**Kick-off: greasing cell for sunroof guide rails**

A car-sunroof supplier greases its guide rails by hand, and beads get missed. It wants an enclosed robotic work cell. One operator loads a left and a right rail, and an arm lays grease along both. Volume is 12 cells a year.

- **Rails:** black-anodised aluminium, 30 mm wide and 16 mm high, in lengths of 950, 900 and 820 mm. The grease channel's mouth is 18 mm wide. Models also differ in side holes and outline. Rails must not be marked.
- **Work:** 25 s at most from start to rails returned. The bead stays within 1 mm of its line. A wrong model or missing grease must be caught. One person changes models in ten minutes, with everything kept at the cell.
- **Operator:** loads at 850 to 1,050 mm height and starts from the same standing place. May lean on the work with 300 N.
- **Arm:** carries 10 kg at an ISO 9409-1-40-4-M6 tool face, at any angle. The wrist reaches 1.25 m from the vertical axis, because the customer will reuse the arm. Its fitters must be able to repair every axis with drives on open sale.
- **Grease:** 20 litre steel pails, 292 mm across the foot, 305 mm across the rim and 365 mm high. They are changed without entering the guard.
- **Space:** 3.0 by 2.25 m with doors shut, and 2.5 m high without the signal lamp. The floor is out by up to 5 mm.
- **Moving:** in one piece, grease supply apart, by a truck lifting 2 t. Its forks are 150 by 60 mm, up to 1.3 m between centres.
- **Supplies:** three-phase 220 V, 2.5 kW; air at 6 bar.
- **Safety:** ISO 14120, ISO 13855 and ISO 13857.
- **Cost:** €55,000 a cell for materials and bought parts, and €20,000 once for tooling.

We are a line builder. Nothing longer than a metre fits our mill, and we have no press or moulding shop.

## Design

**What the rails and the operator ask**

Two rails lie side by side, so one fixture of 300 by 1,110 mm takes a pair. The grease tool weighs only about 0.8 kg. The arm is therefore sized by its reuse: 10 kg and 1.25 m. The hard part of the cell is the opening through which rails pass, because the operator stands right at it.

**Bringing rails in without letting hands in**

A turntable would let the operator load during greasing. Two fixtures back to back sweep a circle of 2 × √(300² + 555²) = 1,262 mm, and each model needs two fixtures, six in all. A shuttle needs three and a smaller opening. It loses the overlap of loading and greasing, which 25 s allows.

The shuttle travels 600 mm on two size 20 rails, driven by a rodless air cylinder of 25 mm bore. On 6 bar that cylinder pushes 0.6 × 491 = 295 N, too much beside a person. A limiter gives it 2.8 bar in travel: 0.28 × 491 = 137 N. At 0.3 m/s, about 45 kg carries 2 J. Full pressure returns only within 4 mm of a stop.

Behind the front wall a folded steel shutter closes the window while the arm works. Air lifts it and its own weight lowers it. Shutter and shuttle carry safety edges, and both move only while two start switches are held.

**Three fixtures, one shuttle**

Each model has its own routed aluminium plate. A round and a diamond pin, 1,030 mm apart, locate it, so a small error in their spacing can't bind it. Two M8 screws hold it. The two spare fixtures lie under the loading place, which costs no floor.

Nests, end stops, clamp pads and loading forks are milled acetal, to spare the anodising. The forks leave 0.5 mm of play each side. Check blocks and light sensors look for the right outline and side holes, and a reader identifies the fixture.

**An arm the customer can repair**

A three-axis gantry could lay these beads but can't hold a tool at any angle. A complete bought arm would tie repairs to its maker. I build the links around bought servo motors and reducers: cycloidal at the three large joints, strain-wave in the wrist.

Reach to the wrist centre is 150 + 600 + √(640² + 200²) = 1,420 mm.

The shoulder's second axis is the tight one. Stretched level, with estimated link masses, it holds:

- load: 10 kg at 1.37 m, 134 N m
- upper arm: 13 kg at 0.30 m, 38 N m
- elbow: 14 kg at 0.65 m, 89 N m
- forearm: 12 kg at 0.95 m, 112 N m
- wrist: 3 kg at 1.29 m, 38 N m

That makes about 411 N m against a rating of 412. The motor gives 4.8 × 141 = 677 N m before losses, so the reducer sets the limit. There is no room for heavier links. The links beyond this joint are cast in A356 aluminium, and the elbow has weight-saving pockets. Base and turret don't load it, so they are cast iron.

The other axes have more in hand. The first has 4.8 × 32.54 × 70/20 = 547 N m from its motor and is rated at 430. The third is rated at 240 N m and needs about 145. The fifth is rated at 25 N m. Keeping 3 for the wrist itself, 10 kg may sit 22/98.1 = 0.224 m from its axis, or 124 mm beyond the tool face. The fourth, rated at 39 N m, then sees about the same 25, and the sixth, at 16, holds 10 kg up to 16/98.1 = 0.163 m off its axis.

**Stopping a runaway joint**

The first axis ends on steel blocks at 157 mm radius. Peak torque gives 1,200/0.157 = 7.6 kN, acting 15 mm from the pocket's mouth. On a section 44 wide and 14 thick, less its rounded corners and screw hole, that is 115,000/1,290 = 89 MPa, easy for 42CrMo4, which yields at 650 MPa or more when quenched and tempered. A blow at full speed is harder and is to be tested. Pocket walls take the blow, and the screw only retains the block. In the turret's lug they are at least 35 mm of iron, whose stress is still to be worked out. The second axis meets urethane buffers at 108 mm radius: the arm's flank covers about 1,050 mm² of the 40 mm disc, so 9.5 kN gives about 9 MPa; how far that squeezes them has to be calculated. The third axis has no hard stop: the controller alone keeps the two arms within the 445° that the elbow's sleeve allows.

**One base to lift and level**

Bolting arm and slide separately to the floor would lose the taught positions at every move. Both stand on one welded frame of 200 by 100 by 8 mm tube. Two cross tubes are open fork pockets, 184 by 84 mm inside and 1,250 mm between centres.

The frame is too long for our mill, so its pads stay unmachined, and pedestal and slide deck are levelled with shim foil. The pedestal is small enough to have its top drilled, reamed and ground after welding. Jack screws on four floor plates take up the floor.

**A guard that needs no welding jig**

A welded guard at 12 a year would need jigs and repainting after each change. Sawn 45 mm aluminium profile bolts together, and its slots hold panels of 2 mm steel or 5 mm polycarbonate. The roof at 2,190 mm lies 310 mm under the height limit. A door in the far wall, held by two magnetic locks, gives access to the arm.

**Grease from behind**

A pump beside the cell would make it about 2.57 m wide, so the pump stands behind the rear wall, where pails slide in. Two 80 mm air cylinders raise its head 500 mm, which lifts the follower 165 mm clear of the pail. Grease passes a meter that checks each bead, then hangs from a spring balancer to the needle valve. The nozzle is a 10 mm tube, leaving 4 mm each side in the channel's mouth when centred and square to it.

**Made in twelves**

Arm links are sand cast and then milled on their working faces. The deck, shuttle and fixture plates, 1,010 to 1,154 mm long, don't fit our mill and must be machined outside. Most arm covers are printed or sintered in plastic, because moulds would consume the tooling budget. Boxes are laser cut, folded and welded at their corners. Motors, reducers, belts, slide rails, cylinders, valves and controls are bought.

**Leads that twist, not drag**

The arm's leads lie loose in a loop in its base. The first axis twists about 650 mm of them through 170° each way, 262° a metre against a rating of 360. The elbow twists 750 mm through 445° in all, 297° a metre each way if they are laid untwisted at mid-range. At the shoulder the sleeve ends in a swivel on the joint's axis, and at the elbow in a saddle that turns about it, so both keep their shape. An energy chain serves the shuttle.

**Building and servicing it**

Base and pedestal come first. The arm is built aside and lowered on, followed by the robot controller, posts, bay, slide, panels and roof. The electrical cabinet, operator box, door and pump come last. Belts are tensioned by sliding the motor plates or the belt case.

**Check against the brief**

The model that follows doesn't yet have four changes asked for below, and all hold up its release: a two-hand valve for the pump's head, the start switches and light curtain at their full distances, sheets round the two cabinets in the near wall, and a closed slit round the grease hose.

- **Space:** met as drawn. 2,695 by 2,020 mm over shuttle, pump bracket and floor plates; roof at 2,190 mm. The length is to be checked again when the switches and curtain have moved.
- **Moving:** forks fit. Mass is estimated at 1.4 t, to be weighed.
- **Floor:** met, with 15 mm under the lugs and jacks to raise them.
- **Reach and tool face:** met, 1,420 mm and the ISO pattern.
- **Payload:** to be tested. The margin is about 1 N m on estimated masses, at the tool face, so the links are to be weighed and any excess cut away. A load held further out must be worked closer in.
- **Repair:** met for motors, reducers and belts. The castings, the first axis's pinion and the sixth's cross shaft are our own parts. The last two go out with every arm as spares, with their drawings.
- **Time:** to be tested. Shuttle 4 s, shutter 1.3 s, two beads at 200 mm/s 9.5 s, and about 3 s of arm moves make 18 s.
- **Bead within 1 mm, wrong model, missing grease:** to be tested.
- **Marking:** to be tested. Whatever holds or leads a rail is acetal, the forks too, because steel ones could scratch it.
- **Model change:** to be tested. The bare plate weighs about 13 kg, and the spares lie only 327 and 545 mm up.
- **Loading height and start place:** height met, rails at 950 or 975 mm by model. The switches are on both sides of the fixture, 1,224 mm apart, but must move for ISO 13855, so starting from the loading place is to be checked again.
- **Leaning load:** met for the carriages. 300 N at a front corner of the fixture adds at most 300 × 335/210 × 885/660 = 642 N on one, of a 17.8 kN class. The give of the channels and deck is to be tested.
- **Pails:** changed from outside, met, but the safe lowering of the pump's head is missed. The follower stops 30 mm above the pail's floor, leaving about 2 litres. Its wiper is 310 mm across when free, 5 mm more than the pail's rim, because one as wide as the foot would leave 6.5 mm open all round at the rim. How its lips fold at the foot and past the pail's latches is to be tested. The head comes down with 2 × 0.6 × (5,027 − 804) N = 5.1 kN and its own weight where hands place the pail, so a two-hand valve must lower it until the follower is in the pail. Where its two buttons stand, what then hands over to the steady push on the grease, and how their air lines run have to be worked out.
- **Supplies:** met on ratings. 2 kVA for the arm and 240 W for controls make about 2.24 of the 2.5 kW, on 220 V; air at 6 bar.
- **ISO 14120 force and energy:** met by calculation for the shutter, at most 90 N and 0.4 J against the 150 N and 10 J allowed with reversing edges. The shuttle's 2 J passes too, but its 137 N reaches 150 at 3.06 bar, so the limiter's spread must be known before release. The clamps close 8 mm with 160 N at the loading place, so the risk to a fingertip is to be tested. They too close only while both start switches are held. The door's give under a push at its bottom corner is to be tested.
- **ISO 13855:** missed. Even a 0.2 s stop asks for 1.6 × 0.2 + 0.25 = 0.57 m at the switches, and they are nearer. The light curtain stands right at the shutter. Low force and reversing edges are my trade for starting from the loading place. That isn't enough: once the stop is timed, switches and curtain must move out to their full distances. Straight out, 0.57 m doesn't fit in the 3,000 − 2,695 = 305 mm of length left. Shrouds on the switches must save the 0.25 m, and the length from pump to loading place must be laid out anew for the rest inside the 3.0 m, with the switches still in the operator's reach.
- **ISO 13857:** missed at both cabinets in the near wall. Gaps of about 100 and 45 mm stay open beside the robot controller, 63 mm under it and 55 mm between its face and the rail above, and others of 47 and 25 mm beside the electrical cabinet and 35 mm under its rail. Sheets must close them all and leave the controller's switches within reach. Their shape and their turn in the assembly have to be worked out, because a sheet on the post between the cabinets hides the hole through which a key tightens the electrical cabinet's rail. The grease hose's slit in the rear wall, 26 by 110 mm, asks for 850 mm to the arm, which comes nearer, so it must be closed round the hose.
- **Arm inside the guard:** it can outreach the walls, so the controller's safe zones must hold it back. Their safety rating and the arm's stopping distance aren't shown and must be proved, as must the third axis's limit.
- **Cost:** not costed; a costing against €55,000 a cell and €20,000 of tooling is due before release. Three fixtures, sand castings, printed covers and bolted profile serve it.

design.py (build123d, millimetres) builds the pieces and their assembly, and ends with product, the parts list, where each made piece names the folder of its shop programs. Part 1 of 9:

FILE: design.py
"""Greasing cell for sunroof guide rails: a six-axis arm, a sliding fixture and a ram pump in a guarded frame."""
import functools
import math
from contextlib import contextmanager
from types import SimpleNamespace as Sizes

from build123d import *


X, Y, Z = Vector(1, 0, 0), Vector(0, 1, 0), Vector(0, 0, 1)
ON_FLOOR = (Align.CENTER, Align.CENTER, Align.MIN)

# ---- Threads and standard parts
PITCH = {3: 0.5, 4: 0.7, 5: 0.8, 6: 1, 8: 1.25, 10: 1.5, 12: 1.75, 14: 1.5, 16: 2, 20: 2.5}  # M14 is the fine thread of the shock absorbers
TAP_DRILL = {3: 2.5, 4: 3.3, 5: 4.2, 6: 5, 8: 6.8, 10: 8.5, 12: 10.2, 14: 12.5, 16: 14, 20: 17.5}
CLEAR = {3: 3.4, 4: 4.5, 5: 5.5, 6: 6.6, 8: 9, 10: 11, 12: 13.5, 16: 17.5, 20: 22}
SINK = {3: 6.2, 4: 8, 5: 10, 6: 11, 8: 14, 10: 18, 12: 20, 16: 30}  # counterbores
CAP_HEAD = {3: (5.5, 2.5), 4: (7, 3), 5: (8.5, 4), 6: (10, 5), 8: (13, 6), 10: (16, 8), 12: (18, 10), 16: (24, 14)}  # ISO 4762: head, key
BUTTON_HEAD = {4: (7.6, 2.2, 2.5), 5: (9.5, 2.75, 3), 6: (10.5, 3.3, 4), 8: (14, 4.4, 5)}  # ISO 7380: head, height, key
HEXAGON = {3: (5.5, 2, 2.4), 4: (7, 2.8, 3.2), 6: (10, 4, 5.2), 10: (16, 6.4, 5), 12: (18, 7.5, 10.8), 16: (24, 10, 14.8), 20: (30, 12.5, 18)}  # ISO 4017 and 4032 (M10: 4035): flats, head, nut
WASHER = {5: (5.3, 15, 2), 6: (6.6, 22, 2), 8: (8.4, 16, 1.6), 10: (10.5, 20, 2)}  # ISO 7089 (M5: DIN 7349; M6: ISO 7094): bore, outside, thickness
SEALING_RING, CLINCH = (8.2, 12, 1), (5.4, 0.9, 7.9, 2)  # DIN 7603, copper; a self-clinching nut M4: shank and body
CORD, GROOVE_WIDE, GROOVE_DEEP = 2.5, 3.3, 2  # O-rings, squeezed by a fifth
PIN_PRESS, PIN_SLIP = {4: 0.02, 6: 0.015, 12: 0.03, 18: 0.03}, 0.02  # a hole is reamed so much under for a pin or bush that is pressed in, and so much over for one that slips
LEAD_IN, DRAFT, BLEND, STOCK = 0.5, 1.5, 2.5, 3  # chamfer of bores; draft, inside radius and machining stock of castings

# ---- Arm: axes and pose
ARM_AT = (500, 900, 600)
SHOULDER_OUT, SHOULDER_UP, UPPER_ARM, ELBOW_OFFSET, FOREARM, TO_FLANGE = 150, 450, 600, 200, 640, 100
LEAN, DROOP, WRIST_BEND = 14, 45, 45  # upper arm from upright, forearm from level; the wrist points the tool down

# ---- Arm: bought drives
LARGE_SERVO = Sizes(side=110, flange=12, pcd=130, m=8, pilot=95, shaft=19, out=45, key=6, end_m=6, stator=110, brake=45, encoder=35)
MEDIUM_SERVO = Sizes(side=80, flange=8, pcd=90, m=6, pilot=70, shaft=16, out=35, key=5, end_m=6, stator=90, brake=38, encoder=27)
SMALL_SERVO = Sizes(side=60, flange=7, pcd=70, m=5, pilot=50, shaft=14, out=30, key=0, end_m=0, stator=72, brake=30, encoder=22)
WRIST_SERVO = Sizes(side=60, flange=7, pcd=70, m=5, pilot=50, shaft=11, out=30, key=0, end_m=0, stator=55, brake=30, encoder=22)
SERVO_PILOT, SHAFT_FLAT, RUN_GAP, PILOT_FIT = 3, 0.5, 0.3, 0.04  # PILOT_FIT: how far the spigots of motors and reducers are under their bores
LEADS, MAIN_LEADS, PITCH_IN_BUNDLE = (6.5, 5), (10, 5), 7  # to each motor: power and brake; encoder. J1 and J2 take the main leads, 4 x 1.5 mm2 and a pair, screened
BUNDLE = {"J1": ((-2.2, 1), (-2, -1)), "J2": ((2.2, 1), (2, -1)), "J3": ((0, 1), (1, 1)), "J4": ((1, 0), (1, -1)), "J5": ((0, -1), (-1, -1)), "J6": ((-1, 0), (-1, 1))}  # their places in the base: across, up
SOCKET = (0.3, 0.48, 0.03, 0.2)  # a motor's two keyed sockets, in its sides: from and to, outward and across
# Cycloidal reducers: the case's flange seats on z = 0, its body reaches "depth" below, the carrier's face stands "out" above.
J1_GEAR = Sizes(od=222, flange=20, pcd=200, m=8, start=0, body=176, depth=17, out=45, face=140, out_pcd=100, out_m=12, bore=48, ratio=32.54)
J2_GEAR = Sizes(od=159, flange=18, pcd=143, m=8, start=22.5, body=124, depth=22, out=43, face=104, out_pcd=72, out_m=10, bore=32, ratio=141)
J3_GEAR = Sizes(od=133, flange=16, pcd=118, m=6, start=22.5, body=102, depth=18, out=38, face=86, out_pcd=60, out_m=8, bore=28, ratio=126)
CASE_SCREWS, CARRIER_SCREWS, PILOT, CASE_RING = 8, 9, 3, 6  # PILOT: how deep each link sits on its reducer's output; CASE_RING: the O-ring, under the seat
MODULE, PINION_TEETH, CENTRE_TEETH, BACKLASH, GEAR_WIDE = 2, 20, 70, 0.12, 16
PINION_LONG, PINION_HUB, J1_MOTOR_ANGLE, CABLE_TUBE, TUBE_SEAL = 28, 34, 112.5, 52, (62, 8)
# Strain-wave units, seated likewise; the input ends "tail" below the seat.
J4_GEAR = Sizes(od=115, flange=9, pcd=102, m=4, body=90, depth=27.5, out=21, face=76, out_pcd=57, out_m=4, out_n=12, bore=29, hub=42, hub_pcd=35.5, tail=33.5)
J5_GEAR = Sizes(od=95, flange=8, pcd=84, m=3, body=74, depth=25.5, out=19, face=62, out_pcd=50, out_m=4, out_n=8, bore=21, hub=34, hub_pcd=27.5, tail=31.5)
J6_GEAR = Sizes(od=84, flange=7, pcd=74, m=3, body=64, depth=26, out=20, face=54, out_pcd=40, out_m=3, out_n=8, bore=19, hub=25, hub_pcd=0, tail=51)
WAVE_RATIO, WAVE_SCREWS, HUB_SCREWS = 50, 12, 6
CYCLOID_PIN, WAVE_PIN, PIN_LONG, ZERO_MARK = 6, 4, 12, 0.4  # a dowel clocks each case and each output to its link; at zero a vee mark in the link meets the line on the case
J1_RANGE, J2_RANGE, J5_RANGE, OVERRUN = (-170, 170), (-90, 160), (-190, 190), 1  # J2 from upright, J5 from straight; the hard stops of J1 and J2 meet within OVERRUN past each end
J3_RANGE = [end - (DROOP - LEAN) for end in (-265, 180)]  # the saddle of the elbow's sleeve turns as far
J1_STOP, J1_STOP_IN, J1_STOP_CORNER, J1_STOP_FIT, STOP_PAD = (44, 14, 50), 25, 5.5, 0.05, (32, 20, 5)  # two padded steel blocks, each sunk so deep in its casting
BUFFER, BUFFER_STUD = (40, 20), 12  # of J2: the upper arm's flanks press them onto a lug of the turret
BELT_PITCH, BELT_WIDE, BELT_LAND, BELT_TOOTH, BELT_BACK = 5, 9, 0.57, 2, 1.2  # HTD 5M
PULLEY_WIDE, PULLEY_RIM, PULLEY_HUB, PULLEY_DISH = 12.5, 1.2, 6, 4.5
J4_BELT, J5_BELT, J6_BELT = (24, 36, 80), (24, 36, 146), (18, 18, 174)  # teeth: motor's pulley, driven pulley, belt
MITRE_TEETH, MITRE_BACK, MITRE_HUB, MITRE_SCREW = 40, 32, 5, 26.5  # module 1; distances from the apex, and the hub's wall
CROSS_SHAFT, BEARING_OD, BEARING_WIDE, SPACER = 8, 16, 5, (8.1, 10, 4)  # bearing 688
BEARING_PRESS, BEARING_BOND, BEARING_FLOAT, HUB_FIT, FLAT_LONG = 0.004, 0.02, 0.3, 0.01, 12  # the inner rings are pressed on; the outer ones slip in and are bonded, so that the balls keep their play

# ---- Arm: base and turret, about the foot of J1
FOOT, FOOT_HIGH, FOOT_SPOT, FOOT_BOLTS, FOOT_PINS = 290, 25, 2, 250, [(0, 134), (0, -134)]  # four M16 on a 250 square
FOOT_HOLES = (170, 268)  # for the transport brackets, and to hold it on the mill
BASE_OUTSIDE = [(0, 0), (124, 0), (121, 24.5), (117, 30), (106, 184, 18), (84, 185, 3), (82, 196), (0, 196)]  # radius, height, fillet
BASE_INSIDE = [(0, -STOCK), (109, -STOCK), (97, 165, 18), (0, 165)]
BASE_TOP, BASE_ROOF, BASE_BACK, PLUG_Z = 193, 167, -190, 85
PLUG_BOX, PLUG_ROOM = (135, 156, 166), (125, 130, 152)  # the connector box, outside and inside
HARNESS_CLAMP, HARNESS_SCREWS, HARNESS_STANDOFF, CELL_LEAD = (104, 32, 12), 92, (4, 25, 3.5), (3, 30)  # behind the connector; the batteries' lead and its place
HARNESS_LOOP, HARNESS_BEND = (-105, 84, 16, 100), 41  # in the base: from and to in x, and the heights of its two runs
PLUG_PLATE, PLUG_WINDOW, PLUG_SCREWS, PLUG_SHEET = (140, 126), (112, 90), (120, 106), 4
CONNECTOR, CONNECTOR_SCREWS, CONNECTOR_Z = (92, 34), (104, 26), 22
BATTERY_BOARD, BATTERY_SCREWS, BATTERY_Z, STANDOFF, BOARD = (90, 40), (80, 30), -22, 12, 1.6
CELL_HOLDERS, HOLDER_PEGS, HOLDER_PEG = [(-29, 9.2), (-29, -9.2)], [(2.75, 6), (49.25, -6)], 2.6  # two holders for AA cells
TURRET_UNDER, J1_MOTOR_Z, TURRET_PARTING, WALL_NEAR, WALL_FAR, GEAR_ROOM = 235, 302, -58, -65, -51, (152, 44)
TURRET_PLAN = [(-123, -58), (-120, -118, 52), (120, -118, 52), (123, -58), (117, 150, 80), (-117, 150, 30)]
TURRET_SIDE = [(-120, 231.5), (-58, 229.8), (152, 233.5), (152, 304), (-58, 309), (-120, 307)]
TURRET_WALL = [(-122, 240), (122, 240), (237, 372, 60), (237, 518, 12), (209, 546, 12), (112, 546, 30), (84, 566, 30), (-98, 566, 16), (-122, 542, 16)]
HAUNCH, HAUNCH_Y, HAUNCH_LEAN = [(-119, 392, 14), (-59, 410, 14), (-59, 563, 12), (-97, 563, 16), (-119, 541, 16)], -86, 16  # it swells from the wall's rear edge
COWL, COWL_ARC, COWL_Y = (170, 194), (92, 196), -94  # round the rear of the reducer of J2: inside and outside, from and to, and its face
TURRET_RIBS, RIB_WIDE, RIB_Y, SCALLOP = [((-75, 482), (64, 482)), ((-75, 420), (62, 452))], 16, -84, 22  # from the haunch to the cowl; the room round a cover screw
J2_SEAT_Y, J2_MOTOR_Y, J2_BOSS = -67, -20, 160
TURRET_HOLES = [(-88, -88), (-110, -25), (88, 100)]  # for lifting eyes, and to hold it on the mill
HARNESS_HOLE, HARNESS_AT, WINDOW_AT = 30, (-70, 350), (2, 537)
RIB, BUTTRESS = ((56, 76), [(-23, 492), (105, 300)]), ((66, 150), [(-17, 384), (88, 300)])  # behind the wall: from and to in x, and the slope in y and z
WEB, BUTTRESS_POCKET = (50, 190, -24), (48, 52, (108, 337))  # between the rib and the boss of J2: its width, height and face; the pocket makes a box of the buttress
J1_STOP_R, J1_STOP_Z, STOP_BOSS, STOP_LUG, STOP_LUG_TOP = 157, 205, (-189, -113, 132, 60), (34, 42), 280  # the base's boss: from and to in x, wide at its root and its top; the turret's lug: out and across
J2_STOP_R, J2_STOP_Y, J2_LUG = 108, -124, (48, 15, -146)  # each buffer's middle, along the arm and in y; the lug's flanks, the iron behind them, and its end
J1_INLET, J1_OUTLET, J2_OUTLET, PORT, PORT_SPOT = (30, -116, 258), (-34, 148, 285), (150, -35, 527), 5, (30, 4)  # grease ports, plugged M8
COVER_ROWS = [(WALL_FAR, -120, 236, 564, 544, 24), (60, -118, 230, 558, 530, 24), (136, -112, 216, 546, 516, 20), (184, -84, 190, 506, 490, 18)]  # y; rear and front; the top behind and in front; its bevel
COVER_FOOT, COVER_SEAM, COVER_WALL, COVER_EDGE, COVER_STEP = 310, 42, 4, 12, (84, 112)
REAR_COVER_SCREWS, FRONT_COVER_SCREWS = [(-107, 335), (-107, 500), (-76, 550)], [(82, 549), (210, 525), (196, 348)]
INSERT = (8, 12.7)  # heat-set, M6
BOX, BOX_AT, BOX_DEEP, BOX_SCREWS = (114, 78), (2, 553), 38, [(-40, 505), (44, 505)]
BOX_HOLE = 8

# ---- Arm: upper arm, about J2 with z toward J3
ARM_INNER, ARM_OUTER, ARM_PARTING, ARM_FLOOR, HUB_FLOOR = -107, -186, -114, -119, -127
HUBS, HUB_WALL, ARM_WIDE, ARM_WALL, ARM_BLEND = (160, 128), 17, (104, 92), 11, 70
WEB_HOLES, WEB_HOLE, HAND_HOLES, ARM_LID = (400, 480), 40, (170, 440), -178  # the hand holes lie under the cover
ARM_HOLES = [(x, z) for x in (-11, 11) for z in HAND_HOLES]  # for cable ties, and to hold it on the mill
ARM_COVER_SCREWS, ARM_SHEET = (140, 310, 480), 2
CAP_HIGH, CAP_HOLE, SLEEVE = 9, 30, 40
SADDLE_KNEE, SADDLE_RISE, SADDLE_BEND = (6, -38), 14, 20  # the sleeve starts below the axis of J3: the saddle's second bend, the height of its first, and their radius
SADDLE_SPIGOT, SADDLE_BORE, SADDLE_PLAY = 35, 29.5, 0.4  # the saddle turns in the elbow's cap, on the axis of J3
CIRCLIP = Sizes(groove=33, slot=1.6, thick=1.5, band=3.9, lug=5.6, gap=5, hole=2.5)  # DIN 471 35 x 1.5
COLLAR, SWIVEL, CLIP = (26, 46), (8, 28), (9, 0.7)  # where the sleeve ends and how far it is gripped, in the saddle and the swivel; the band of a clip

# ---- Arm: elbow, about J3 with x along the forearm and z toward J4
ELBOW_PARTING, WEB_NEAR, WEB_FAR, J3_SEAT_Y, J3_MOTOR_Y, J3_BOSS = -52, -70, -33, -72, -35, 146
ELBOW_WEB = [(-73, -73, 72), (62, -73, 58), (110, 24, 30), (187, 29, 18), (187, 98, 12), (112, 100), (104, 114, 6), (-50, 114, 10), (-73, 92, 10)]
GEARBOX_FRONT = [(-68, 60), (-52, 30), (-20, 32, 20), (66, 130, 30), (66, 228, 9), (28, 264, 9), (-52, 266), (-56, 265.8, 3), (-80, 212, 9), (-80, 132, 6), (-68, 120)]
J4_COLLAR, GEARBOX_LEG, ELBOW_STEP = (143, 118), 124, ((34, 66), (87, 77), -80)  # the collar round the reducer: its face and bore; the front of the leg under it; the step on the web: size, place and face
J4_SEAT_X, BELT_CASE_X, BELT_CASE_FLOOR, GEARBOX_PAD, LUG_AT = 128, (70, 102), 77, 140, (160, 58)
ELBOW_HOLES = [(-40, 90), (85, 10), (174, 86)]  # for equipment, and to hold it on the mill
ELBOW_FLUTES, ELBOW_FLUTE = [(-40, 26, 82), (-40, 54, 100)], (12, 5)  # cast in the web, with a rib between: from and to in x, and z; wide and deep
J3_OUTLET = (-71, -45, 14)  # for grease
ELBOW_POCKETS = [((94, 40), (19, 84), 17), ((70, 90), (165, 59), 16)]  # cast in the web's far face, to lighten it and thin the lug: size, place and depth
CASE_POCKET = (36, 26, 8, (-2, 58))  # it lightens the belt case, from its front
BELT_CASE = [(-32, 43, 8), (32, 43, 8), (32, 124, 12), (64, 146, 12), (64, 228, 9), (28, 263, 9), (-52, 263, 9), (-78, 210, 9), (-78, 140, 9), (-32, 124, 12)]
BELT_CASE_SCREWS, TENSION = (104, 56), 2  # TENSION: how far each way a motor can be set along its belt
ELBOW_COVER, HOOD = [(-53, -53, 22), (53, -53, 22), (53, 50, 14), (-53, 50, 14)], [(-62, 30, 10), (69, 30), (69, 111), (-62, 111, 14)]
ELBOW_COVER_END, HOOD_END, SHELL, ELBOW_COVER_SCREWS = 128, 39, 3, [(0, -62), (-62, 0), (62, -12)]

# ---- Arm: forearm, on the axis of J4
FOREARM_PARTING, MOTOR_BOX, BOX_RIM, BOX_FLOOR, REAR_WALL = 73, (141, 402, 112), -43, 66, 164
FOREARM_SIDE = [(190, 56), (405, 56), (530, 45)]  # x, half height
NECK, NECK_BEVEL = (187, 120), (52, 74, 22)  # the step behind the forearm: its front and height; its cover's shoulder, face, and half that face's height
WRIST_END, TRAY_FLOOR, TRAY_RIM, TRAY_WALL, BELT_COVER_FLOOR, BELT_COVER_TOP, J5_SEAT_Y = 112, 78, 112, 10, 131, 135, 64
J5_PAD, J6_PAD, MOTOR_PLATE, MOTOR_PLATE_SCREWS, MOTOR_WINDOW = 83, 98, (92, 62, 6), (80, 44), (68, 64)
TRAY_SCREWS = [(222, 50), (385, 50), (540, 39.8), (672, 38.4)]
NEAR_COVER_HIGH, NEAR_COVER_SCREWS, DRIVER_NOTCH = 15, [(x, s * 47.5) for x in (178, 275, 372) for s in (1, -1)], 70
NEAR_COVER_CROWN, FOREARM_HOLE = (288, (200, 92), (180, 36), 14), (267, -7)  # its middle, its foot, its flat and its height; for equipment, in the top wall
NOSE, NOSE_NEAR, NOSE_SCREWS = [(403, -47, 4), (512, -40, 14), (512, 40, 14), (403, 47, 4)], -36, [(432, 0), (482, 0)]

# ---- Arm: wrist and tool, about the wrist's centre
WRIST_BARREL, WRIST_NEAR, WRIST_ROOM, WRIST_FLOOR, J6_SEAT_X, WRIST_NOSE, WRIST_CAP_PCD = 78, -40, 58, 34, 68, 87, 68
SLEEVE_Y, SLEEVE_NOSE, SLEEVE_FLANGE, SLEEVE_TUBE, SHAFT_Y = (36, 106), 28, (36, 4), 20, (17, 129)
MITRE_ROOM, WRIST_TUBE, WRIST_BACK = 60, (18, 1), -37  # the wrist is hollow: a tube runs from its back through the gears and the reducer to the flange
FLANGE, FLANGE_SPIGOT, FLANGE_PCD, FLANGE_PILOT, FLANGE_DOWEL = 63, (50, 6), 40, 25, 6  # ISO 9409-1-40-4-M6: spigot 50 h8, pilot 25 H7, one pin hole 6 H7
ADAPTER, VALVE_OFFSET, VALVE, VALVE_SCREWS = 12, 54, (36, 96), 24
NOZZLE, NOZZLE_WALL, NOZZLE_RUN, NOZZLE_BEND, NOZZLE_R, NOZZLE_TIP = 10, 3.5, 52, 30, 20, 20
NOZZLE_IN, NOZZLE_THREAD = 10, 18  # screwed in with thread sealant, aimed, and locked by a nut

# ---- Base: welded tube on four levelling feet
CELL_LONG, CELL_WIDE, ROOF, BAY_FRONT, OVERHANG = 1630, 1800, 2190, 1970, 1935
MIDDLE = CELL_WIDE / 2
BEAM, BEAM_WALL, BEAM_CORNER, BASE_UNDER, BEAM_CAP = (200, 100), 8, 16, 60, 5
FLOOR = BASE_UNDER + BEAM[1]
FRONT_FORK, INNER_BEAM = 1250, 570  # the second fork pocket's near side; the middle of the inner beams
SILL_BOLTS_X, SILL_BOLTS_Y = (400, 1050, 1535, 1707.5, 1880), (460, 1340)
FEET_X, FEET_Y, FOOT_OUT = 1835, 130, 45
FLOOR_PLATE, ANCHORS, LUG, LUG_Z, JACKS, HOLD_DOWNS, JACK_LONG = (400, 130, 25), 350, (280, 140, 20), 40, 230, 96, 70
POST_TUBE, LEG_PAD, LEG_BOLTS, LEGS_X = (60, 60, 6, 12), (70, 110, 12), 86, (1050, 1500)
PEDESTAL_PAD, PEDESTAL_FOOT, PEDESTAL_BOLTS = (440, 80, 25), (440, 620, 25), [(x, y) for x in (-185, -70, 70, 185) for y in (-275, 275)]
COLUMN, PEDESTAL_TOP, PEDESTAL_SHIFT, GUSSET = (250, 250, 8, 16), (360, 330, 24.5), -10, (110, 250, 10)

# ---- Guard: 45 profile with slot 8; heights are those of each rail's middle
PROFILE, SLOT, LIP, SLOT_DEEP, SLOT_WIDE, CORE, KEY_HOLE = 45, 8.2, 4, 12, 19, 6.8, 6.5
HALF = PROFILE / 2
SILL, WAIST, EAVES = FLOOR + HALF, 1402.5, ROOF - HALF
CONTROLLER_RAIL, FAR_RAIL, TABLE_RAIL, CABINET_RAIL, LINTEL = 692.5, 787.5, 907.5, 262.5, 1162.5
REAR, SECOND_POST, THIRD_POST, FRONT, BAY, ROOF_BAR = HALF, 587.5, 1294.5, CELL_LONG - HALF, BAY_FRONT - HALF, 1157.5
NEAR, FAR, TABLE_WIDE, RACK_RAILS, RACK_BEARERS = HALF, CELL_WIDE - HALF, 320, (304.5, 522.5), (440, 1360)
END_SCREW, END_THREAD, BOLT_SINK, END_CAP = 25, 25, 24, 4
STRAP, STRAP_SCREWS = (150, 40, 5), (-45, 0, 45, 75)  # from a post's middle; it holds a rail whose end screw no key could reach
RACK_PLATE, RACK_PLATE_X, RACK_PLATE_SCREWS = (80, 56, 6), 1765, 50
PANEL_IN, GASKET_IN, GASKET_LIP, STEEL_PANEL, PANE, SQUEEZE = 9, SLOT_DEEP + 0.6, 3, 2, 5, 0.28
DOOR_GAP, DOOR_LIFT, HINGES_Z, HINGE, HINGE_PIN, HINGE_SCREWS = 5, 7, (520, 1830), (45, 70, 6), 8, 44
HOSE_PLATE, HOSE_PLATE_AT, HOSE_SLIT, HOSE_SLIT_AT = (230, 226), (805, 2075), (26, 110), (848, 2080)
SKIRT, SKIRT_Y, SKIRT_UNDER, SKIRT_SCREWS, STRIP_UNDER = (800, 190, 3), 445, 990, (-350, 0, 350), 1100
BULKHEAD_X, BULKHEAD_Y, BULKHEAD_Z, BULKHEAD_SCREWS = FRONT - HALF, 47, (175, 1180), (150, 700, 1100, 1650)  # closes the front wall behind the racks
WINDOW, NOTCH, LINE_SLOT, LINE_SLOT_AT = (298, 897, 1074), (507, 808), (26, 180), (365, 672)  # from the side, and heights: for the shuttle, with 25 for a finger (ISO 13854), its deck and the valves' lines
SHUTTER, SHUTTER_X, SHUTTER_STROKE, SHUTTER_SCREWS = (1240, 185, 30), 1573.5, 175, 60  # shuts the window behind the shuttle
SHUTTER_GUIDE, SHUTTER_GUIDE_Y, SHUTTER_PLAY, SHUTTER_LAP = (290, 80, 50), 230, 1, 15  # SHUTTER_LAP: how far each end runs in its guide
CURTAIN, CURTAIN_Y, CURTAIN_FLANGE = (290, 14, 12), 255, (18, 4)  # its beams cross the whole window, between the bulkhead and the shutter
SAFETY_EDGE, HOOD_GAP = (20, 15), 4  # wide and high, on the shutter and on both ends of the shuttle, where no finger gets under it (ISO 13857)
LIFTER, LIFTER_YOKE, LIFTER_RODS, LIFTER_LUGS = (40, 64, 220), 10, 44, 110  # the shutter's guided cylinder
LAMP, LAMP_AT, LAMP_DROP = (100, 1160, 85), (OVERHANG - HALF, MIDDLE), 30
TOWER, TOWER_POLE, TOWER_LAMP, TOWER_SCREWS = 60, 250, 47, 56
TRACK, TRACK_LONG, TRACK_SCREWS, BALANCER_DROP = (40, 20, 3), 1660, (-700, -250, 250, 700), 210
SPARE_TURN, SPARE_TURN_OFF = 200, 150  # a loose turn in the grease hose and in the pilot tube: across, and from the balancer

# ---- Controls
SHEET, TRAY_RELIEF, CORNER_GAP, FOAM = 1.5, 1.5, 0.2, (12, 6)  # a rim presses 2 into the foam of its lid
LID_GAP, LID_HOLE, CABINET_SHIM = 1.5, 5, 4  # room for the scatter of bends, welds and paint: on each side of a box, round a lid's M4 screws, and over the cabinet
CABINET, CABINET_AT, CABINET_BACK, CABINET_FACE, LID_DEEP = (590, 596, 220), (952, 583), 185.5, -40, 32
CABINET_BOLTS, ENTRIES, GROMMET, GLAND, MAINS_LEAD = 440, [(70 * (k - 3), -265) for k in range(7)], 26, 25, 12  # the first two entries have glands M25 x 1.5
MULTIPLE_GLAND, GLAND_HOLE, GLAND_PCD = 32, 7, 15  # the others have glands M32 x 1.5 for four leads
BACK_PLATE, BACK_PLATE_AT, BACK_PLATE_SCREWS, BACK_PLATE_GAP = (540, 500, 2), 25, (510, 470), 20
DIN_RAIL, DIN_ROWS, DUCT, DUCT_ROWS, ROW_SCREWS = 480, (165, 0, -165), (480, 30, 60), (82, -82), 460
DEVICES = [("Main breaker", 0, -128, (54, 85, 72)), ("Breaker", 0, -78, (36, 85, 72)), ("Breaker", 0, -38, (36, 85, 72)),
           ("Contactor", 0, 15, (45, 78, 92)), ("Contactor", 0, 65, (45, 78, 92)), ("Power supply", 0, 160, (85, 125, 115)),
           ("PLC", 1, -160, (110, 100, 75)), ("Input output module", 1, -80, (45, 100, 75)), ("Input output module", 1, -32, (45, 100, 75)),
           ("Network switch", 1, 40, (40, 100, 80)), ("Safety controller", 1, 145, (90, 100, 112)), ("Terminal row", 2, -80, (280, 52, 48))]  # row, place, size
DEVICE_SIZES = {name: size for name, _, _, size in DEVICES}
CONTROLLER, CONTROLLER_AT, CONTROLLER_UNDER, CONTROLLER_FEET = (375, 470, 400), (278, 335), 268, (310, 400)
OPERATOR_BOX, OPERATOR_AT, OPERATOR_FACE, OPERATOR_LID, OPERATOR_MOUNT = (380, 396, 91.5), (193, 1580), 1742, 26, (45, 15)
CONTROLLER_GLAND, CONTROLLER_SCREWS = (-120, 100), [(-190, 44), (-146, 112), (124, 74), (0, 44)]

MODULES = [("amplifier", (-90, 0), (150, 400, 300), 16), ("main board", (110, 60), (110, 280, 240), 4), ("resistor", (110, -170), (90, 90, 220), 5)]  # place, size, fins
OPERATOR_BOLTS, OPERATOR_GLAND, PANE_HOLE = [(NEAR, 1480), (NEAR, 1720), (330, WAIST)], (200, WAIST + 60), 34
SCREEN, SCREEN_Z, SCREEN_SCREWS, BUTTON = (320, 225), 55, (306, 211), 22
BUTTONS = [("Pilot lamp", -120, -90), ("Pilot lamp", 0, -90), ("Pilot lamp", 120, -90), ("Start button", -135, -148), ("Start button", -50, -148), ("Stop button", 35, -148), ("Emergency stop", 125, -148)]
AIR_PLATE, AIR_PLATE_AT, AIR_PLATE_BOLTS, OUTLETS = (285, 620, 6), (192, 560), (75, 310), (-66, -48, -30, -13, 13, 30, 48)  # the outlets leave room for the key at the bank's lower screw
AIR_UNITS = [("Valve bank", (190, 770), (150, 110, 85)), ("Service unit", (190, 410), (52, 52, 52))]  # the second size: each of three modules
SERVICE_PITCH, SERVICE_AXIS, SERVICE_STEM = 60, 40, 16  # filter regulator, shut-off valve, and soft start valve; their bore, over the plate
RESET_BOX, RESET_Z, GUN_Z = (70, 150, 50), 1485, 1480
GUN_HEAD, GUN_LANCE = [(-46, -12, 8), (-26, -14), (1, -14), (1, 2, 6), (10, 14, 8), (-6, 26, 8), (-16, 50, 10), (-40, 44, 14), (-50, 16, 20)], (-10, 26.5)
GUN_GRIP = [(0, -35, 22, 17), (-40, -37, 24, 22), (-90, -38, 25, 23), (-125, -37, 21, 20), (-148, -36, 17, 17)]  # along it: its middle, width and thickness
GUN_TRIGGER = [(-26, -10), (-18, -10), (-20, -50, 30), (-16, -88, 1.5), (-20, -88, 1.5), (-24, -50, 30)]
NIPPLE = [(0, -10), (5.5, -10), (5.5, -7), (4, -7), (4, 0)]  # by which the lance is held in the gun, and the handle in its valve
DOOR_SWITCH, DOOR_SWITCH_Z = (44, 60, 40, 100), 2085  # the fourth size: how far its magnet reaches behind the door
DOOR_LOCK, DOOR_HANDLE_Z = (44, 110, 40, 70), LINTEL  # the lock lies behind the handle
STOP_STATION, STOP_STATION_Z, METER, METER_Z, METER_PORT = (40, 70, 45), 1280, (60, 110, 70), 700, -17
MAIN_SWITCH, MAIN_SWITCH_Z, EARTH_WASHER, EARTH_LUG = (70, 110, 65), 1150, 0.7, 1
EARTH_AT, CABINET_EARTH, COVER_EARTH, BASE_EARTH = (-245, -205), (-264, -268), (-200, -250), (1290, 100)  # on the back plate, the cabinet, its cover and the base
ACTUATOR = (30, 6)  # the plate that each magnet holds: wide and thick
LUG_REACH, LUG_THICK = 9, 5  # fixing lugs of bought boxes

# ---- Shuttle and fixtures
DECK, DECK_AT, DECK_TOP, DECK_FRONT_BOLTS = (1010, 780, 20), 1465, 830, (-200, 200)
GUIDE_Y, GUIDE_LONG, GUIDE_AT, GUIDE_PITCH = 330, 930, 1505, 60
CHANNEL, RISER_LONG, RISER_WEB, RISER_SCREWS = (45, 50, 5), 260, 27, (26, 130)  # the shuttle stands on three channels, whose webs run in the slots of the hood
GUIDE, CARRIAGE, CARRIAGE_SCREWS, CARRIAGES_X = (20, 17.5), (77.5, 44, 30), (36, 32), (1690, 1900)  # size 20
SHUTTLE, SHUTTLE_AT, SHUTTLE_UNDER, STROKE = (400, 1154, 15), 1825, 905, 600
SHUTTLE_COVER, SHUTTLE_COVER_AT = (56, 70, 2), (1660, 385)
HOOD_X, HOOD_MIDDLE, HOOD_TOP, HOOD_FOOT, HOOD_PLAY, HOOD_SCREWS = 1572, 1760, 896.5, 812, 1, (1680, 1900)
HOOD_POST, HOOD_POSTS = (6, HOOD_TOP - SHEET - DECK_TOP, 10), [(x, y) for x in (1610, 1790) for y in (725, 970, 1150)]
CHAIN, CHAIN_Y, CHAIN_ENDS, CHAIN_TURN, CHAIN_BRACKET = 14, 1040, (1325, 1650), 970, (40, 44, 16)
SLIDER_AT, SLIDER, SLIDER_Y, SLIDER_SCREWS, CYLINDER_END, CYLINDER = 1700, (140, 50), 853, (-50, 0, 50), 60, (75, 60)  # the cylinder lies on its side
DOG, DOG_Y, DOG_SCREWS, STOP_BLOCK, ABSORBER_Z, ABSORBER_OUT = (140, 40, 25), 825, 50, (25, 60, 35), 18, 30
LIMITER, LIMITER_AT, LIMITER_PORTS = (50, 90, 45), (995, 700), (16, 32)  # in both lines to the cylinder: the shuttle travels on 2.8 bar, 137 N
CYLINDER_BORE = 25
FIXTURE, FIXTURE_AT, STORED_AT = (300, 1110, 15), 1875, 1828
FIXTURE_PINS, FIXTURE_BOLTS, BUSH, HANDLE, HANDLE_Y = [(-115, -515), (-115, 515)], [(115, -515), (115, 515)], 18, (128, 36), 535
PART, PART_X = (30, 950, 16), 85
# A fixture for each model of rail: its length and its height over the plate; then, along one side, the nests, clamps, loading forks, light sensors and check blocks. The other side is turned half round.
LONG_RAILS = Sizes(name="Fixture plate", long=PART[1], seat=15, nests=(-380, -190, 0, 190, 380), clamps=(-380, 380), forks=(-440, -285, -85, 85, 285, 440), eyes=(-420, -325, -55, 250), checks=(-240, -150, 330))
MIDDLE_RAILS = Sizes(name="Middle fixture plate", long=900, seat=40, nests=(-340, -115, 115, 340), clamps=(-340, 340), forks=(-410, -230, 0, 230, 410), eyes=(-382, -280, -70, 70, 280), checks=(-285, -175, 55, 175))
SHORT_RAILS = Sizes(name="Short fixture plate", long=820, seat=40, nests=(-300, -80, 80, 300), clamps=(-300, -80, 80, 300), forks=(-370, -190, 0, 190, 370), eyes=(-405, -240, 140), checks=(-135, 245))
NEST, NEST_SEAT, NEST_SCREWS, END_STOP = (40, 50, 12), LONG_RAILS.seat, 30, (30, 20, 13)  # the heights are those over the rail's seat
FORK, FORK_HORN, FORK_PLAY, FORK_SCREWS = (60, 37, 12), (5, 19), 0.5, 42  # it leads the rail into its nests: wide, high over the seat, and thick; each horn's top, and the height of its slope
CHECK_X, STOP_HEAD, RISER_BLOCK, RISER_BLOCK_SCREWS = 112, 18, 40, 24  # check blocks keep a rail of another model out; the blocks under a tall fixture's clamps and sensors
EYE, EYE_X, EYE_FOOT = (22, 12, 32), 42, (24, 28, 3)  # a light sensor, which reads a hole in the rail's side, and its bracket's foot
MANIFOLD, SENSOR_BOX, BOXES_Y, BOX_FIXINGS = (24, 110, 26), (30, 110, 22), 190, 96  # on the fixture's middle line, one each way
CLAMP_REGULATOR, ENDS_Y, END_FIXINGS = (32, 32, 28), 455, 48
CLAMP, CLAMP_X, CLAMP_SCREWS, CLAMP_PAD, CLAMP_STROKE, CLAMP_SPARE = 36, 32, 26, (16, 30, 12), 8, 2  # the part stops it short of its stroke's end
SENSOR_Y, FIXTURE_WINDOW, FIXTURE_WINDOW_Y = 135, (36, 70), 300
CODE_READER, CODE_READER_AT = (90, 36, 26), (1675, 500)  # on the shuttle's rear strip: it reads a label on the fixture's edge
SOCKET_AT, SHUTTLE_BOX_AT, SEAT_SWITCH_AT = (1684, 885), (1642, 680), (1680, 1165)  # there too: the chain's coupler, a sensor box, and the sensor that finds the fixture seated
COUPLER, COUPLER_SCREWS = (64, 50, 26), 24  # for the clamps' air and the sensors' leads
START_TAB, START_SWITCH = (80, 60, 6), (28, 90)

# ---- Ram pump
PUMP_AT, PUMP_PLATE, PUMP_PLATE_AT, PUMP_FLOOR, PUMP_FEET = (-355, 450), (425, 750, 15), 8, 40, (340, 690)
PUMP_HOLES, TIE_HOLES = [(-136, -270), (-114, -270)], 560  # spare threads: their places in the base, and their span on the bracket's tie
RAM_SPAN, RAM, RAM_FOOT, RAM_TOP, RAM_ROD, RAM_STROKE = 540, 100, (134, 15, 112), 1000, 32, 500
CROSSBEAM, CROSSBEAM_LONG, CROSSBEAM_UNDER, CROSSBEAM_CAP = (80, 120, 5, 10), 634, 1060, 3
HANGER, HANGER_SPAN, HANGER_PLATE, HANGER_PLATE_Z, PUMP_BOLTS = 20, 220, (200, 270, 15), 850, 120
PUMP_FOOT_Z, PUMP_FOOT_BOLTS, FOLLOWER = 130, 90, [(20, 0), (135, 0), (135, 50), (110, 50), (85, 60), (20, 60)]
AIR_MOTOR, MOTOR_FINS, MOTOR_TIES, VALVE_CHEST = (164, 136, 22, 646), (148, 6, 7), 132, (46, 84, 104)  # its caps, cylinder, cap's height and foot; its fins: across, thick, count; the square of its tie bolts; its air valve
PUMP_NUTS, PUMP_RODS, PUMP_FILTER = [(64, 318, 16), (70, 342, 16), (32, 520, 26), (32, 552, 14)], 104, (84, 44, 335, 480)  # flats, height, thickness; the tie rods' circle; the outlet filter: place, across, from and to
WIPER_GROOVE = (128, 20, 40)  # its floor, and from and to
PUMP_SEAL, BLEED_AT, BLOW_OFF_AT, BLOW_OFF = 58, (-72, 0), (0, 72), (14, 34)  # the screw that lets the air out from under the follower, and the valve that lets it in to free the pail
PAIL = (292, 305, 365)  # a 20 litre steel pail: across its foot and its rim, and high
PAIL_STOP, PAIL_STOP_ANGLE = (30, 20), 40  # it is slid in from the rear against two stops
PAIL_POST, PAIL_POST_PCD, PAIL_POST_ANGLE, PAIL_LATCH, PAIL_LAP, KNOB = 25, 372, 66, (55, 30, 12), 6, (50, 34, 30)  # two latches are swung over its rim and clamped by knobs
BRACKET, BRACKET_Z, BRACKET_REACH, BRACKET_BOLTS, STUB = (20, 40), 980, -655, 60, 165
HOOP, HOOP_X, HOOP_R, HOOP_FOOT, HOOP_TOP = (25, 75, 2, 4), -512, 220, 950, 1540


# ======== Faces, outlines and machining features
class Seat:
    """A flat working face: its origin, two ways along it, and the way out of the material."""

    def __init__(self, origin, u, v, out):
        self.origin, self.u, self.v, self.out = Vector(origin), u, v, out

    def at(self, a=0, b=0, h=0):
        return self.origin + self.u * a + self.v * b + self.out * h

    def offset(self, h, a=0, b=0):
        return Seat(self.at(a, b, h), self.u, self.v, self.out)

    def place(self, a=0, b=0, turn=0):
        return Location(Plane(self.at(a, b), x_dir=self.u, z_dir=self.out)) * Rot(0, 0, turn)

    def within(self, frame):
        return Seat(spot(frame, self.origin), *(heading(frame, w) for w in (self.u, self.v, self.out)))

    @property
    def back(self):
        return Seat(self.origin, self.u, self.v, -self.out)


def on(side, level, a=0, b=0):
    """The face that looks to "+X", "-Y" and so on. Places on it are the other two coordinates, in order."""
    axis, u, v = {"X": (X, Y, Z), "Y": (Y, X, Z), "Z": (Z, X, Y)}[side[1]]
    return Seat(axis * level + u * a + v * b, u, v, axis if side[0] == "+" else -axis)


def spot(frame, point):
    return (frame * Pos(Vector(point))).position


def heading(frame, way):
    return spot(frame, way) - frame.position


def polar(radius, angle):
    return radius * math.cos(math.radians(angle)), radius * math.sin(math.radians(angle))


def ring(pcd, count, start=0):
    return [polar(pcd / 2, start + 360 * k / count) for k in range(count)]


def corners(wide, high):
    return [(a * wide / 2, b * high / 2) for a in (-1, 1) for b in (-1, 1)]


CENTRE = [(0, 0)]


def outline(points):
    """A sketch through corners (a, b) or (a, b, fillet)."""
    flat = [p[:2] for p in points]
    turning = sum(a[0] * b[1] - a[1] * b[0] for a, b in zip(flat, flat[1:] + flat[:1]))
    with BuildSketch() as sketch:
        Polygon(*(flat if turning > 0 else flat[::-1]), align=None)
        for p in points:
            if len(p) > 2:
                fillet(sketch.vertices().sort_by_distance((*p[:2], 0))[0], p[2])
    return sketch.sketch


def pad(wide, high, radius=0, at=(0, 0)):
    with BuildSketch() as sketch:
        with Locations(at):
            RectangleRounded(wide, high, radius) if radius else Rectangle(wide, high)
    return sketch.sketch


def disc(d, at=(0, 0)):
    with BuildSketch() as sketch:
        with Locations(at):
            Circle(d / 2)
    return sketch.sketch


def inset(sketch, wall):
    with BuildSketch() as inner:
        add(sketch)
        offset(amount=-wall)
    return inner.sketch


def drawn(sketch, height, edge=0, draft=DRAFT):
    """The sketch raised (or sunk) with draft, its far edge rounded."""
    with BuildPart() as form:
        extrude(sketch, amount=abs(height), dir=(0, 0, 1), taper=draft)
        if edge:
            fillet(form.faces().sort_by(Axis.Z)[-1].edges(), edge)
    return form.part if height > 0 else form.part.mirror(Plane.XY)


def across(sketch, y0, y1, edge=0, draft=DRAFT):
    """A sketch in x and z, drawn from y0 to y1."""
    return Plane.XZ.offset(-y0).location * drawn(sketch, y0 - y1, edge, draft)


def along(sketch, x0, x1, edge=0, draft=0):
    """A sketch in y and z, drawn from x0 to x1."""
    return Plane.YZ.offset(x0).location * drawn(sketch, x1 - x0, edge, draft)


def spun(profile):
    """A profile of (radius, height) turned about z."""
    with BuildPart() as form:
        revolve(Plane.XZ * outline(profile), Axis.Z)
    return form.part


def blend(builder, *points):
    """Rounds the inside corners of a casting that run past these points."""
    fillet([builder.edges().sort_by_distance(point)[0] for point in points], BLEND)


def rod(d, z0, z1, at=(0, 0), mode=Mode.ADD):
    with Locations((*at, min(z0, z1))):
        Cylinder(d / 2, abs(z1 - z0), align=ON_FLOOR, mode=mode)


def block(xs, ys, zs, mode=Mode.ADD):
    with Locations((min(xs), min(ys), min(zs))):
        Box(abs(xs[1] - xs[0]), abs(ys[1] - ys[0]), abs(zs[1] - zs[0]), align=Align.MIN, mode=mode)


CUT = Mode.SUBTRACT
FEATURES, FEATURES_OF = [], {}


def piece(maker):
    """Builds a piece once, and keeps the list of its machining features for the programs."""
    built = {}

    @functools.wraps(maker)
    def once(*sizes):
        if repr(sizes) not in built:
            FEATURES.clear()
            part = built[repr(sizes)] = maker(*sizes)
            FEATURES_OF[id(part)] = list(FEATURES)
        return built[repr(sizes)]

    return once


def features(part):
    return FEATURES_OF[id(part)]


def feature(kind, seat, points, tool, **sizes):
    FEATURES.append(Sizes(kind=kind, seat=seat, points=list(points), **sizes))
    add([seat.place(*p) * tool for p in points], mode=CUT)


def drill_point(d, depth):
    return [(d / 2, -depth), (0, -depth - 0.3 * d)]


def drilled(seat, points, d, depth):
    feature("drill", seat, points, spun([(0, 0), (d / 2, 0), (d / 2, -depth), (0, -depth)]), d=d, depth=depth)


def reamed(seat, points, d, depth):
    feature("ream", seat, points, spun([(0, 0), (d / 2, 0), (d / 2, -depth), (0, -depth)]), d=d, depth=depth)


def pin_hole(seat, points, d, pressed=False):
    """Blind, for half a dowel; it is drilled deeper than it is reamed."""
    size, depth = d - PIN_PRESS[d] if pressed else d + PIN_SLIP, PIN_LONG / 2
    shape = [(0, 0), (size / 2, 0), (size / 2, -depth - 0.8), (d / 2 - 0.1, -depth - 0.8), *drill_point(d - 0.2, depth + 1.5)]
    feature("ream", seat, points, spun(shape), d=size, depth=depth)


def marked(seat, start, end, tool=20):
    """A vee line, cut by the point of a chamfer mill."""
    way = Vector(end) - Vector(start)
    vee = Rot(0, 0, math.degrees(math.atan2((seat.u * way.X + seat.v * way.Y).dot(seat.out.cross(seat.u)), way.X))) * along(outline([(-ZERO_MARK, 0), (0, -ZERO_MARK), (ZERO_MARK, 0)]), 0, way.length)
    feature("mark", seat, [start], vee, end=end, depth=ZERO_MARK, d=tool)


def tapped(seat, points, m, depth, through=False):
    """A thread at its major diameter; a blind one is drilled three pitches deeper."""
    core, deep = TAP_DRILL[m], depth if through else depth + 3 * PITCH[m]
    end = [(0, -depth)] if through else [(core / 2, -depth), *drill_point(core, deep)]
    feature("tap", seat, points, spun([(0, 0), (m / 2, 0), (m / 2, -depth), *end]), m=m, depth=depth, deep=deep, through=through)


def grease_port(seat, depth):
    """A passage that deep, with a thread for its plug."""
    tapped(seat, CENTRE, 8, 13)
    drilled(seat, CENTRE, PORT, depth)


def counterbored(seat, points, d, depth):
    feature("sink", seat, points, spun([(0, 0), (d / 2, 0), (d / 2, -depth), (0, -depth)]), d=d, depth=depth)


def sunk(seat, points, m, head, depth, wide=None):
    """A screw's clearance hole with a counterbore, or a spot face, for its head."""
    drilled(seat, points, CLEAR[m], depth)
    counterbored(seat, points, wide or SINK[m], head)


def bored(seat, d, depth, fit=False, cored=0, floor=0, through=False):
    """A round pocket at the seat's origin; one that fits has a lead-in. cored: the hole in the casting; floor: the stock under it."""
    mouth = [(d / 2 + LEAD_IN, 0), (d / 2, -LEAD_IN)] if fit else [(d / 2, 0)]
    feature("bore", seat, CENTRE, spun([(0, 0), *mouth, (d / 2, -depth), (0, -depth)]), d=d, depth=depth, fit=fit, cored=cored, floor=floor, through=through)


def led_in(seat, d):
    """The lead-in of a bore that is cut from the other side."""
    feature("lead", seat, CENTRE, spun([(0, 0), (d / 2 + LEAD_IN, 0), (d / 2, -LEAD_IN), (0, -LEAD_IN)]), d=d, fit=True)


def pocketed(seat, sketch, depth, through=False):
    feature("pocket", seat, CENTRE, drawn(sketch, -depth, draft=0), sketch=sketch, depth=depth, through=through)


def faced(seat, wide, high, stock=STOCK):
    """Takes the stock off an open face."""
    feature("face", seat, CENTRE, drawn(pad(wide, high), stock + 1, draft=0), wide=wide, high=high, stock=stock)


def threads(part, *others):
    """The tapped holes of a bought piece."""
    return [{"male": False, "d": f.m, "pitch": PITCH[f.m], "from": list(f.seat.at(*p)), "to": list(f.seat.at(*p, -f.depth))}
            for f in features(part) if f.kind == "tap" for p in f.points] + list(others)


def socket(flats, z0, z1):
    with BuildSketch(Plane.XY.offset(z0)) as key:
        RegularPolygon(flats / 2, 6, major_radius=False)
    extrude(key.sketch, amount=z1 - z0, mode=CUT)


# ======== Standard parts
def shank(m, length):
    return [(0, -length), (m / 2 - 0.4, -length), (m / 2, 0.4 - length), (m / 2, 0)]


@piece
def make_cap_screw(m, length):
    head, key = CAP_HEAD[m]
    with BuildPart() as screw:
        add(spun([*shank(m, length), (head / 2, 0), (head / 2, 0.9 * m), (head / 2 - 0.1 * m, m), (0, m)]))
        socket(key, 0.45 * m, m)
    return screw.part


@piece
def make_button_screw(m, length):
    head, high, key = BUTTON_HEAD[m]
    with BuildPart() as screw:
        add(spun([*shank(m, length), (head / 2, 0), (head / 2, 0.15 * high), (0.4 * head, 0.65 * high), (0.24 * head, high), (0, high)]))
        socket(key, 0.35 * high, high)
    return screw.part


@piece
def make_set_screw(m, length):
    with BuildPart() as screw:
        add(spun([*shank(m, length), (0, 0)]))
        socket(m / 2, -length / 2.5, 0)
    return screw.part


@piece
def make_hexagon_bolt(m, length):
    with BuildPart() as bolt:
        with BuildSketch():
            RegularPolygon(HEXAGON[m][0] / 2, 6, major_radius=False)
        extrude(amount=HEXAGON[m][1])
        add(spun([*shank(m, length), (0, 0)]))
    return bolt.part


@piece
def make_nut(m):
    with BuildPart() as nut:
        with BuildSketch():
            RegularPolygon(HEXAGON[m][0] / 2, 6, major_radius=False)
            Circle(m / 2, mode=CUT)
        extrude(amount=HEXAGON[m][2])
    return nut.part

@piece
def make_dowel(d, length):
    with BuildPart() as pin:
        Cylinder(d / 2, length, align=ON_FLOOR)
        chamfer(pin.edges().filter_by(GeomType.CIRCLE), LEAD_IN)
    return pin.part


@piece
def make_diamond_pin(d, length, under=0):
    """The second pin of a pair: its head bears only toward x, so that an error in the pair's spacing can't bind it. The head may be ground under the shank."""
    head = (d - under) / 2
    with BuildPart() as pin:
        extrude(outline([(0.6 * d, 0), (0, 0.35 * d), (-0.6 * d, 0), (0, -0.35 * d)]), amount=length)
        rod(d, 0, length / 2)
        add(spun([(0, 0), (d / 2 - LEAD_IN, 0), (d / 2, LEAD_IN), (d / 2, length / 2), (head, length / 2 + 0.3), (head, length - 2), (d / 2 - 1, length), (0, length)]), mode=Mode.INTERSECT)
    return pin.part


@piece
def make_flat_ring(bore, outside, thick):
    with BuildPart() as washer:
        rod(outside, 0, thick)
        rod(bore, 0, thick, mode=CUT)
    return washer.part


@piece
def make_circlip():
    r, gap = CIRCLIP.groove / 2, CIRCLIP.gap
    with BuildPart() as clip:
        with BuildSketch():
            add([disc(2 * r + 1.6 * CIRCLIP.band, (0, 0.2 * CIRCLIP.band)), pad(3 * gap, 2 * CIRCLIP.lug, 1, (0, -r))])
            add([disc(2 * r), pad(gap, 2 * r, 0, (0, -r)), *[disc(CIRCLIP.hole, (x, -r - CIRCLIP.hole)) for x in (-gap, gap)]], mode=CUT)
        extrude(amount=CIRCLIP.thick)
    return clip.part


@piece
def make_o_ring(middle):
    """Drawn free; middle: the diameter of its cord's centre line."""
    with BuildPart() as seal:
        Torus(middle / 2, CORD / 2)
    return seal.part


def groove(r0, r1, z0, z1):
    add(spun([(r0, z0), (r1, z0), (r1, z1), (r0, z1)]), mode=CUT)


@piece
def make_standoff(m, long):
    with BuildPart() as post:
        with BuildSketch():
            RegularPolygon(HEXAGON[m][0] / 2, 6, major_radius=False)
        extrude(amount=long)
        tapped(on("+Z", long), CENTRE, m, long, through=True)
    return post.part


@piece
def make_stud_standoff(m, long, thread):
    with BuildPart() as post:
        with BuildSketch():
            RegularPolygon(HEXAGON[m][0] / 2, 6, major_radius=False)
        extrude(amount=long)
        add(spun([*shank(m, thread), (0, 0)]))
        tapped(on("+Z", long), CENTRE, m, 12)
    return post.part


def stud(m, long):
    """The male thread of a bought piece, from its origin down."""
    return {"male": True, "d": m, "pitch": PITCH[m], "from": [0, 0, 0], "to": [0, 0, -long]}


# ======== Arm: where its drives sit
def belt_span(belt):
    """The distance between the axes of a belt's two pulleys."""
    r1, r2, span = belt[0] * BELT_PITCH / math.tau, belt[1] * BELT_PITCH / math.tau, belt[2] * BELT_PITCH / 2
    for _ in range(8):
        slant = math.asin((r2 - r1) / span)
        span = (belt[2] * BELT_PITCH - math.pi * (r1 + r2) - 2 * slant * (r2 - r1)) / 2 / math.cos(slant)
    return span


def belt_point(belt, s, h):
    """The point s along the belt, clockwise from the top of the motor's pulley, and h outside its pitch line."""
    r1, r2, span = belt[0] * BELT_PITCH / math.tau, belt[1] * BELT_PITCH / math.tau, belt_span(belt)
    a = math.asin((r1 - r2) / span)
    run, wrap = span * math.cos(a), r2 * (math.pi - 2 * a)
    if s < run:
        return (r1 + h) * math.sin(a) + s * math.cos(a), (r1 + h) * math.cos(a) - s * math.sin(a)
    if s < run + wrap:
        t = math.pi / 2 - a - (s - run) / r2
        return span + (r2 + h) * math.cos(t), (r2 + h) * math.sin(t)
    s -= run + wrap
    if s < run:
        return span + (r2 + h) * math.sin(a) - s * math.cos(a), -(r2 + h) * math.cos(a) - s * math.sin(a)
    t = a - math.pi / 2 - (s - run) / r1
    return (r1 + h) * math.cos(t), (r1 + h) * math.sin(t)


def belt_phases(belt):
    """How far each of the two pulleys is turned, for its grooves to take the belt's teeth."""
    teeth = [belt_point(belt, (k + 0.5) * BELT_PITCH, 0) for k in range(belt[2])]
    (x1, y1), (x2, y2) = min(teeth), max(teeth)
    return math.degrees(math.atan2(y1, x1)) % (360 / belt[0]), math.degrees(math.atan2(y2, x2 - belt_span(belt))) % (360 / belt[1])


J1_SEAT = on("-Z", TURRET_UNDER)
J1_MOTOR = on("+Z", J1_MOTOR_Z, *polar(MODULE * (PINION_TEETH + CENTRE_TEETH) / 2, J1_MOTOR_ANGLE))
J2_SEAT, J2_MOTOR = on("-Y", J2_SEAT_Y, SHOULDER_OUT, SHOULDER_UP), on("+Y", J2_MOTOR_Y, SHOULDER_OUT, SHOULDER_UP)
J3_SEAT, J3_MOTOR = on("-Y", J3_SEAT_Y), on("+Y", J3_MOTOR_Y)
J4_SEAT = Seat((J4_SEAT_X, 0, ELBOW_OFFSET), Z, Y, X)
J4_MOTOR = Seat((BELT_CASE_X[0], 0, ELBOW_OFFSET - belt_span(J4_BELT)), Z, Y, -X)
J5_SEAT, J6_SEAT = on("-Y", J5_SEAT_Y, FOREARM), on("+X", J6_SEAT_X)
J5_MOTOR, J6_MOTOR = on("+Y", J5_PAD, FOREARM - belt_span(J5_BELT)), on("+Y", J6_PAD, FOREARM - belt_span(J6_BELT))
J4_OUT, J5_OUT, J6_OUT = J4_SEAT_X + J4_GEAR.out, J5_SEAT_Y - J5_GEAR.out, J6_SEAT_X + J6_GEAR.out
PLUG_FACE = on("-X", BASE_BACK, 0, PLUG_Z)
TRAY_POINTS = [(x, s * z) for x, z in TRAY_SCREWS for s in (1, -1)]
J1_PORTS = [on("-Y", J1_INLET[1], *J1_INLET[::2]), on("+Y", J1_OUTLET[1], *J1_OUTLET[::2])]
J2_PORT, J3_PORT = on("+Z", J2_OUTLET[2], *J2_OUTLET[:2]), on("-X", *J3_OUTLET)
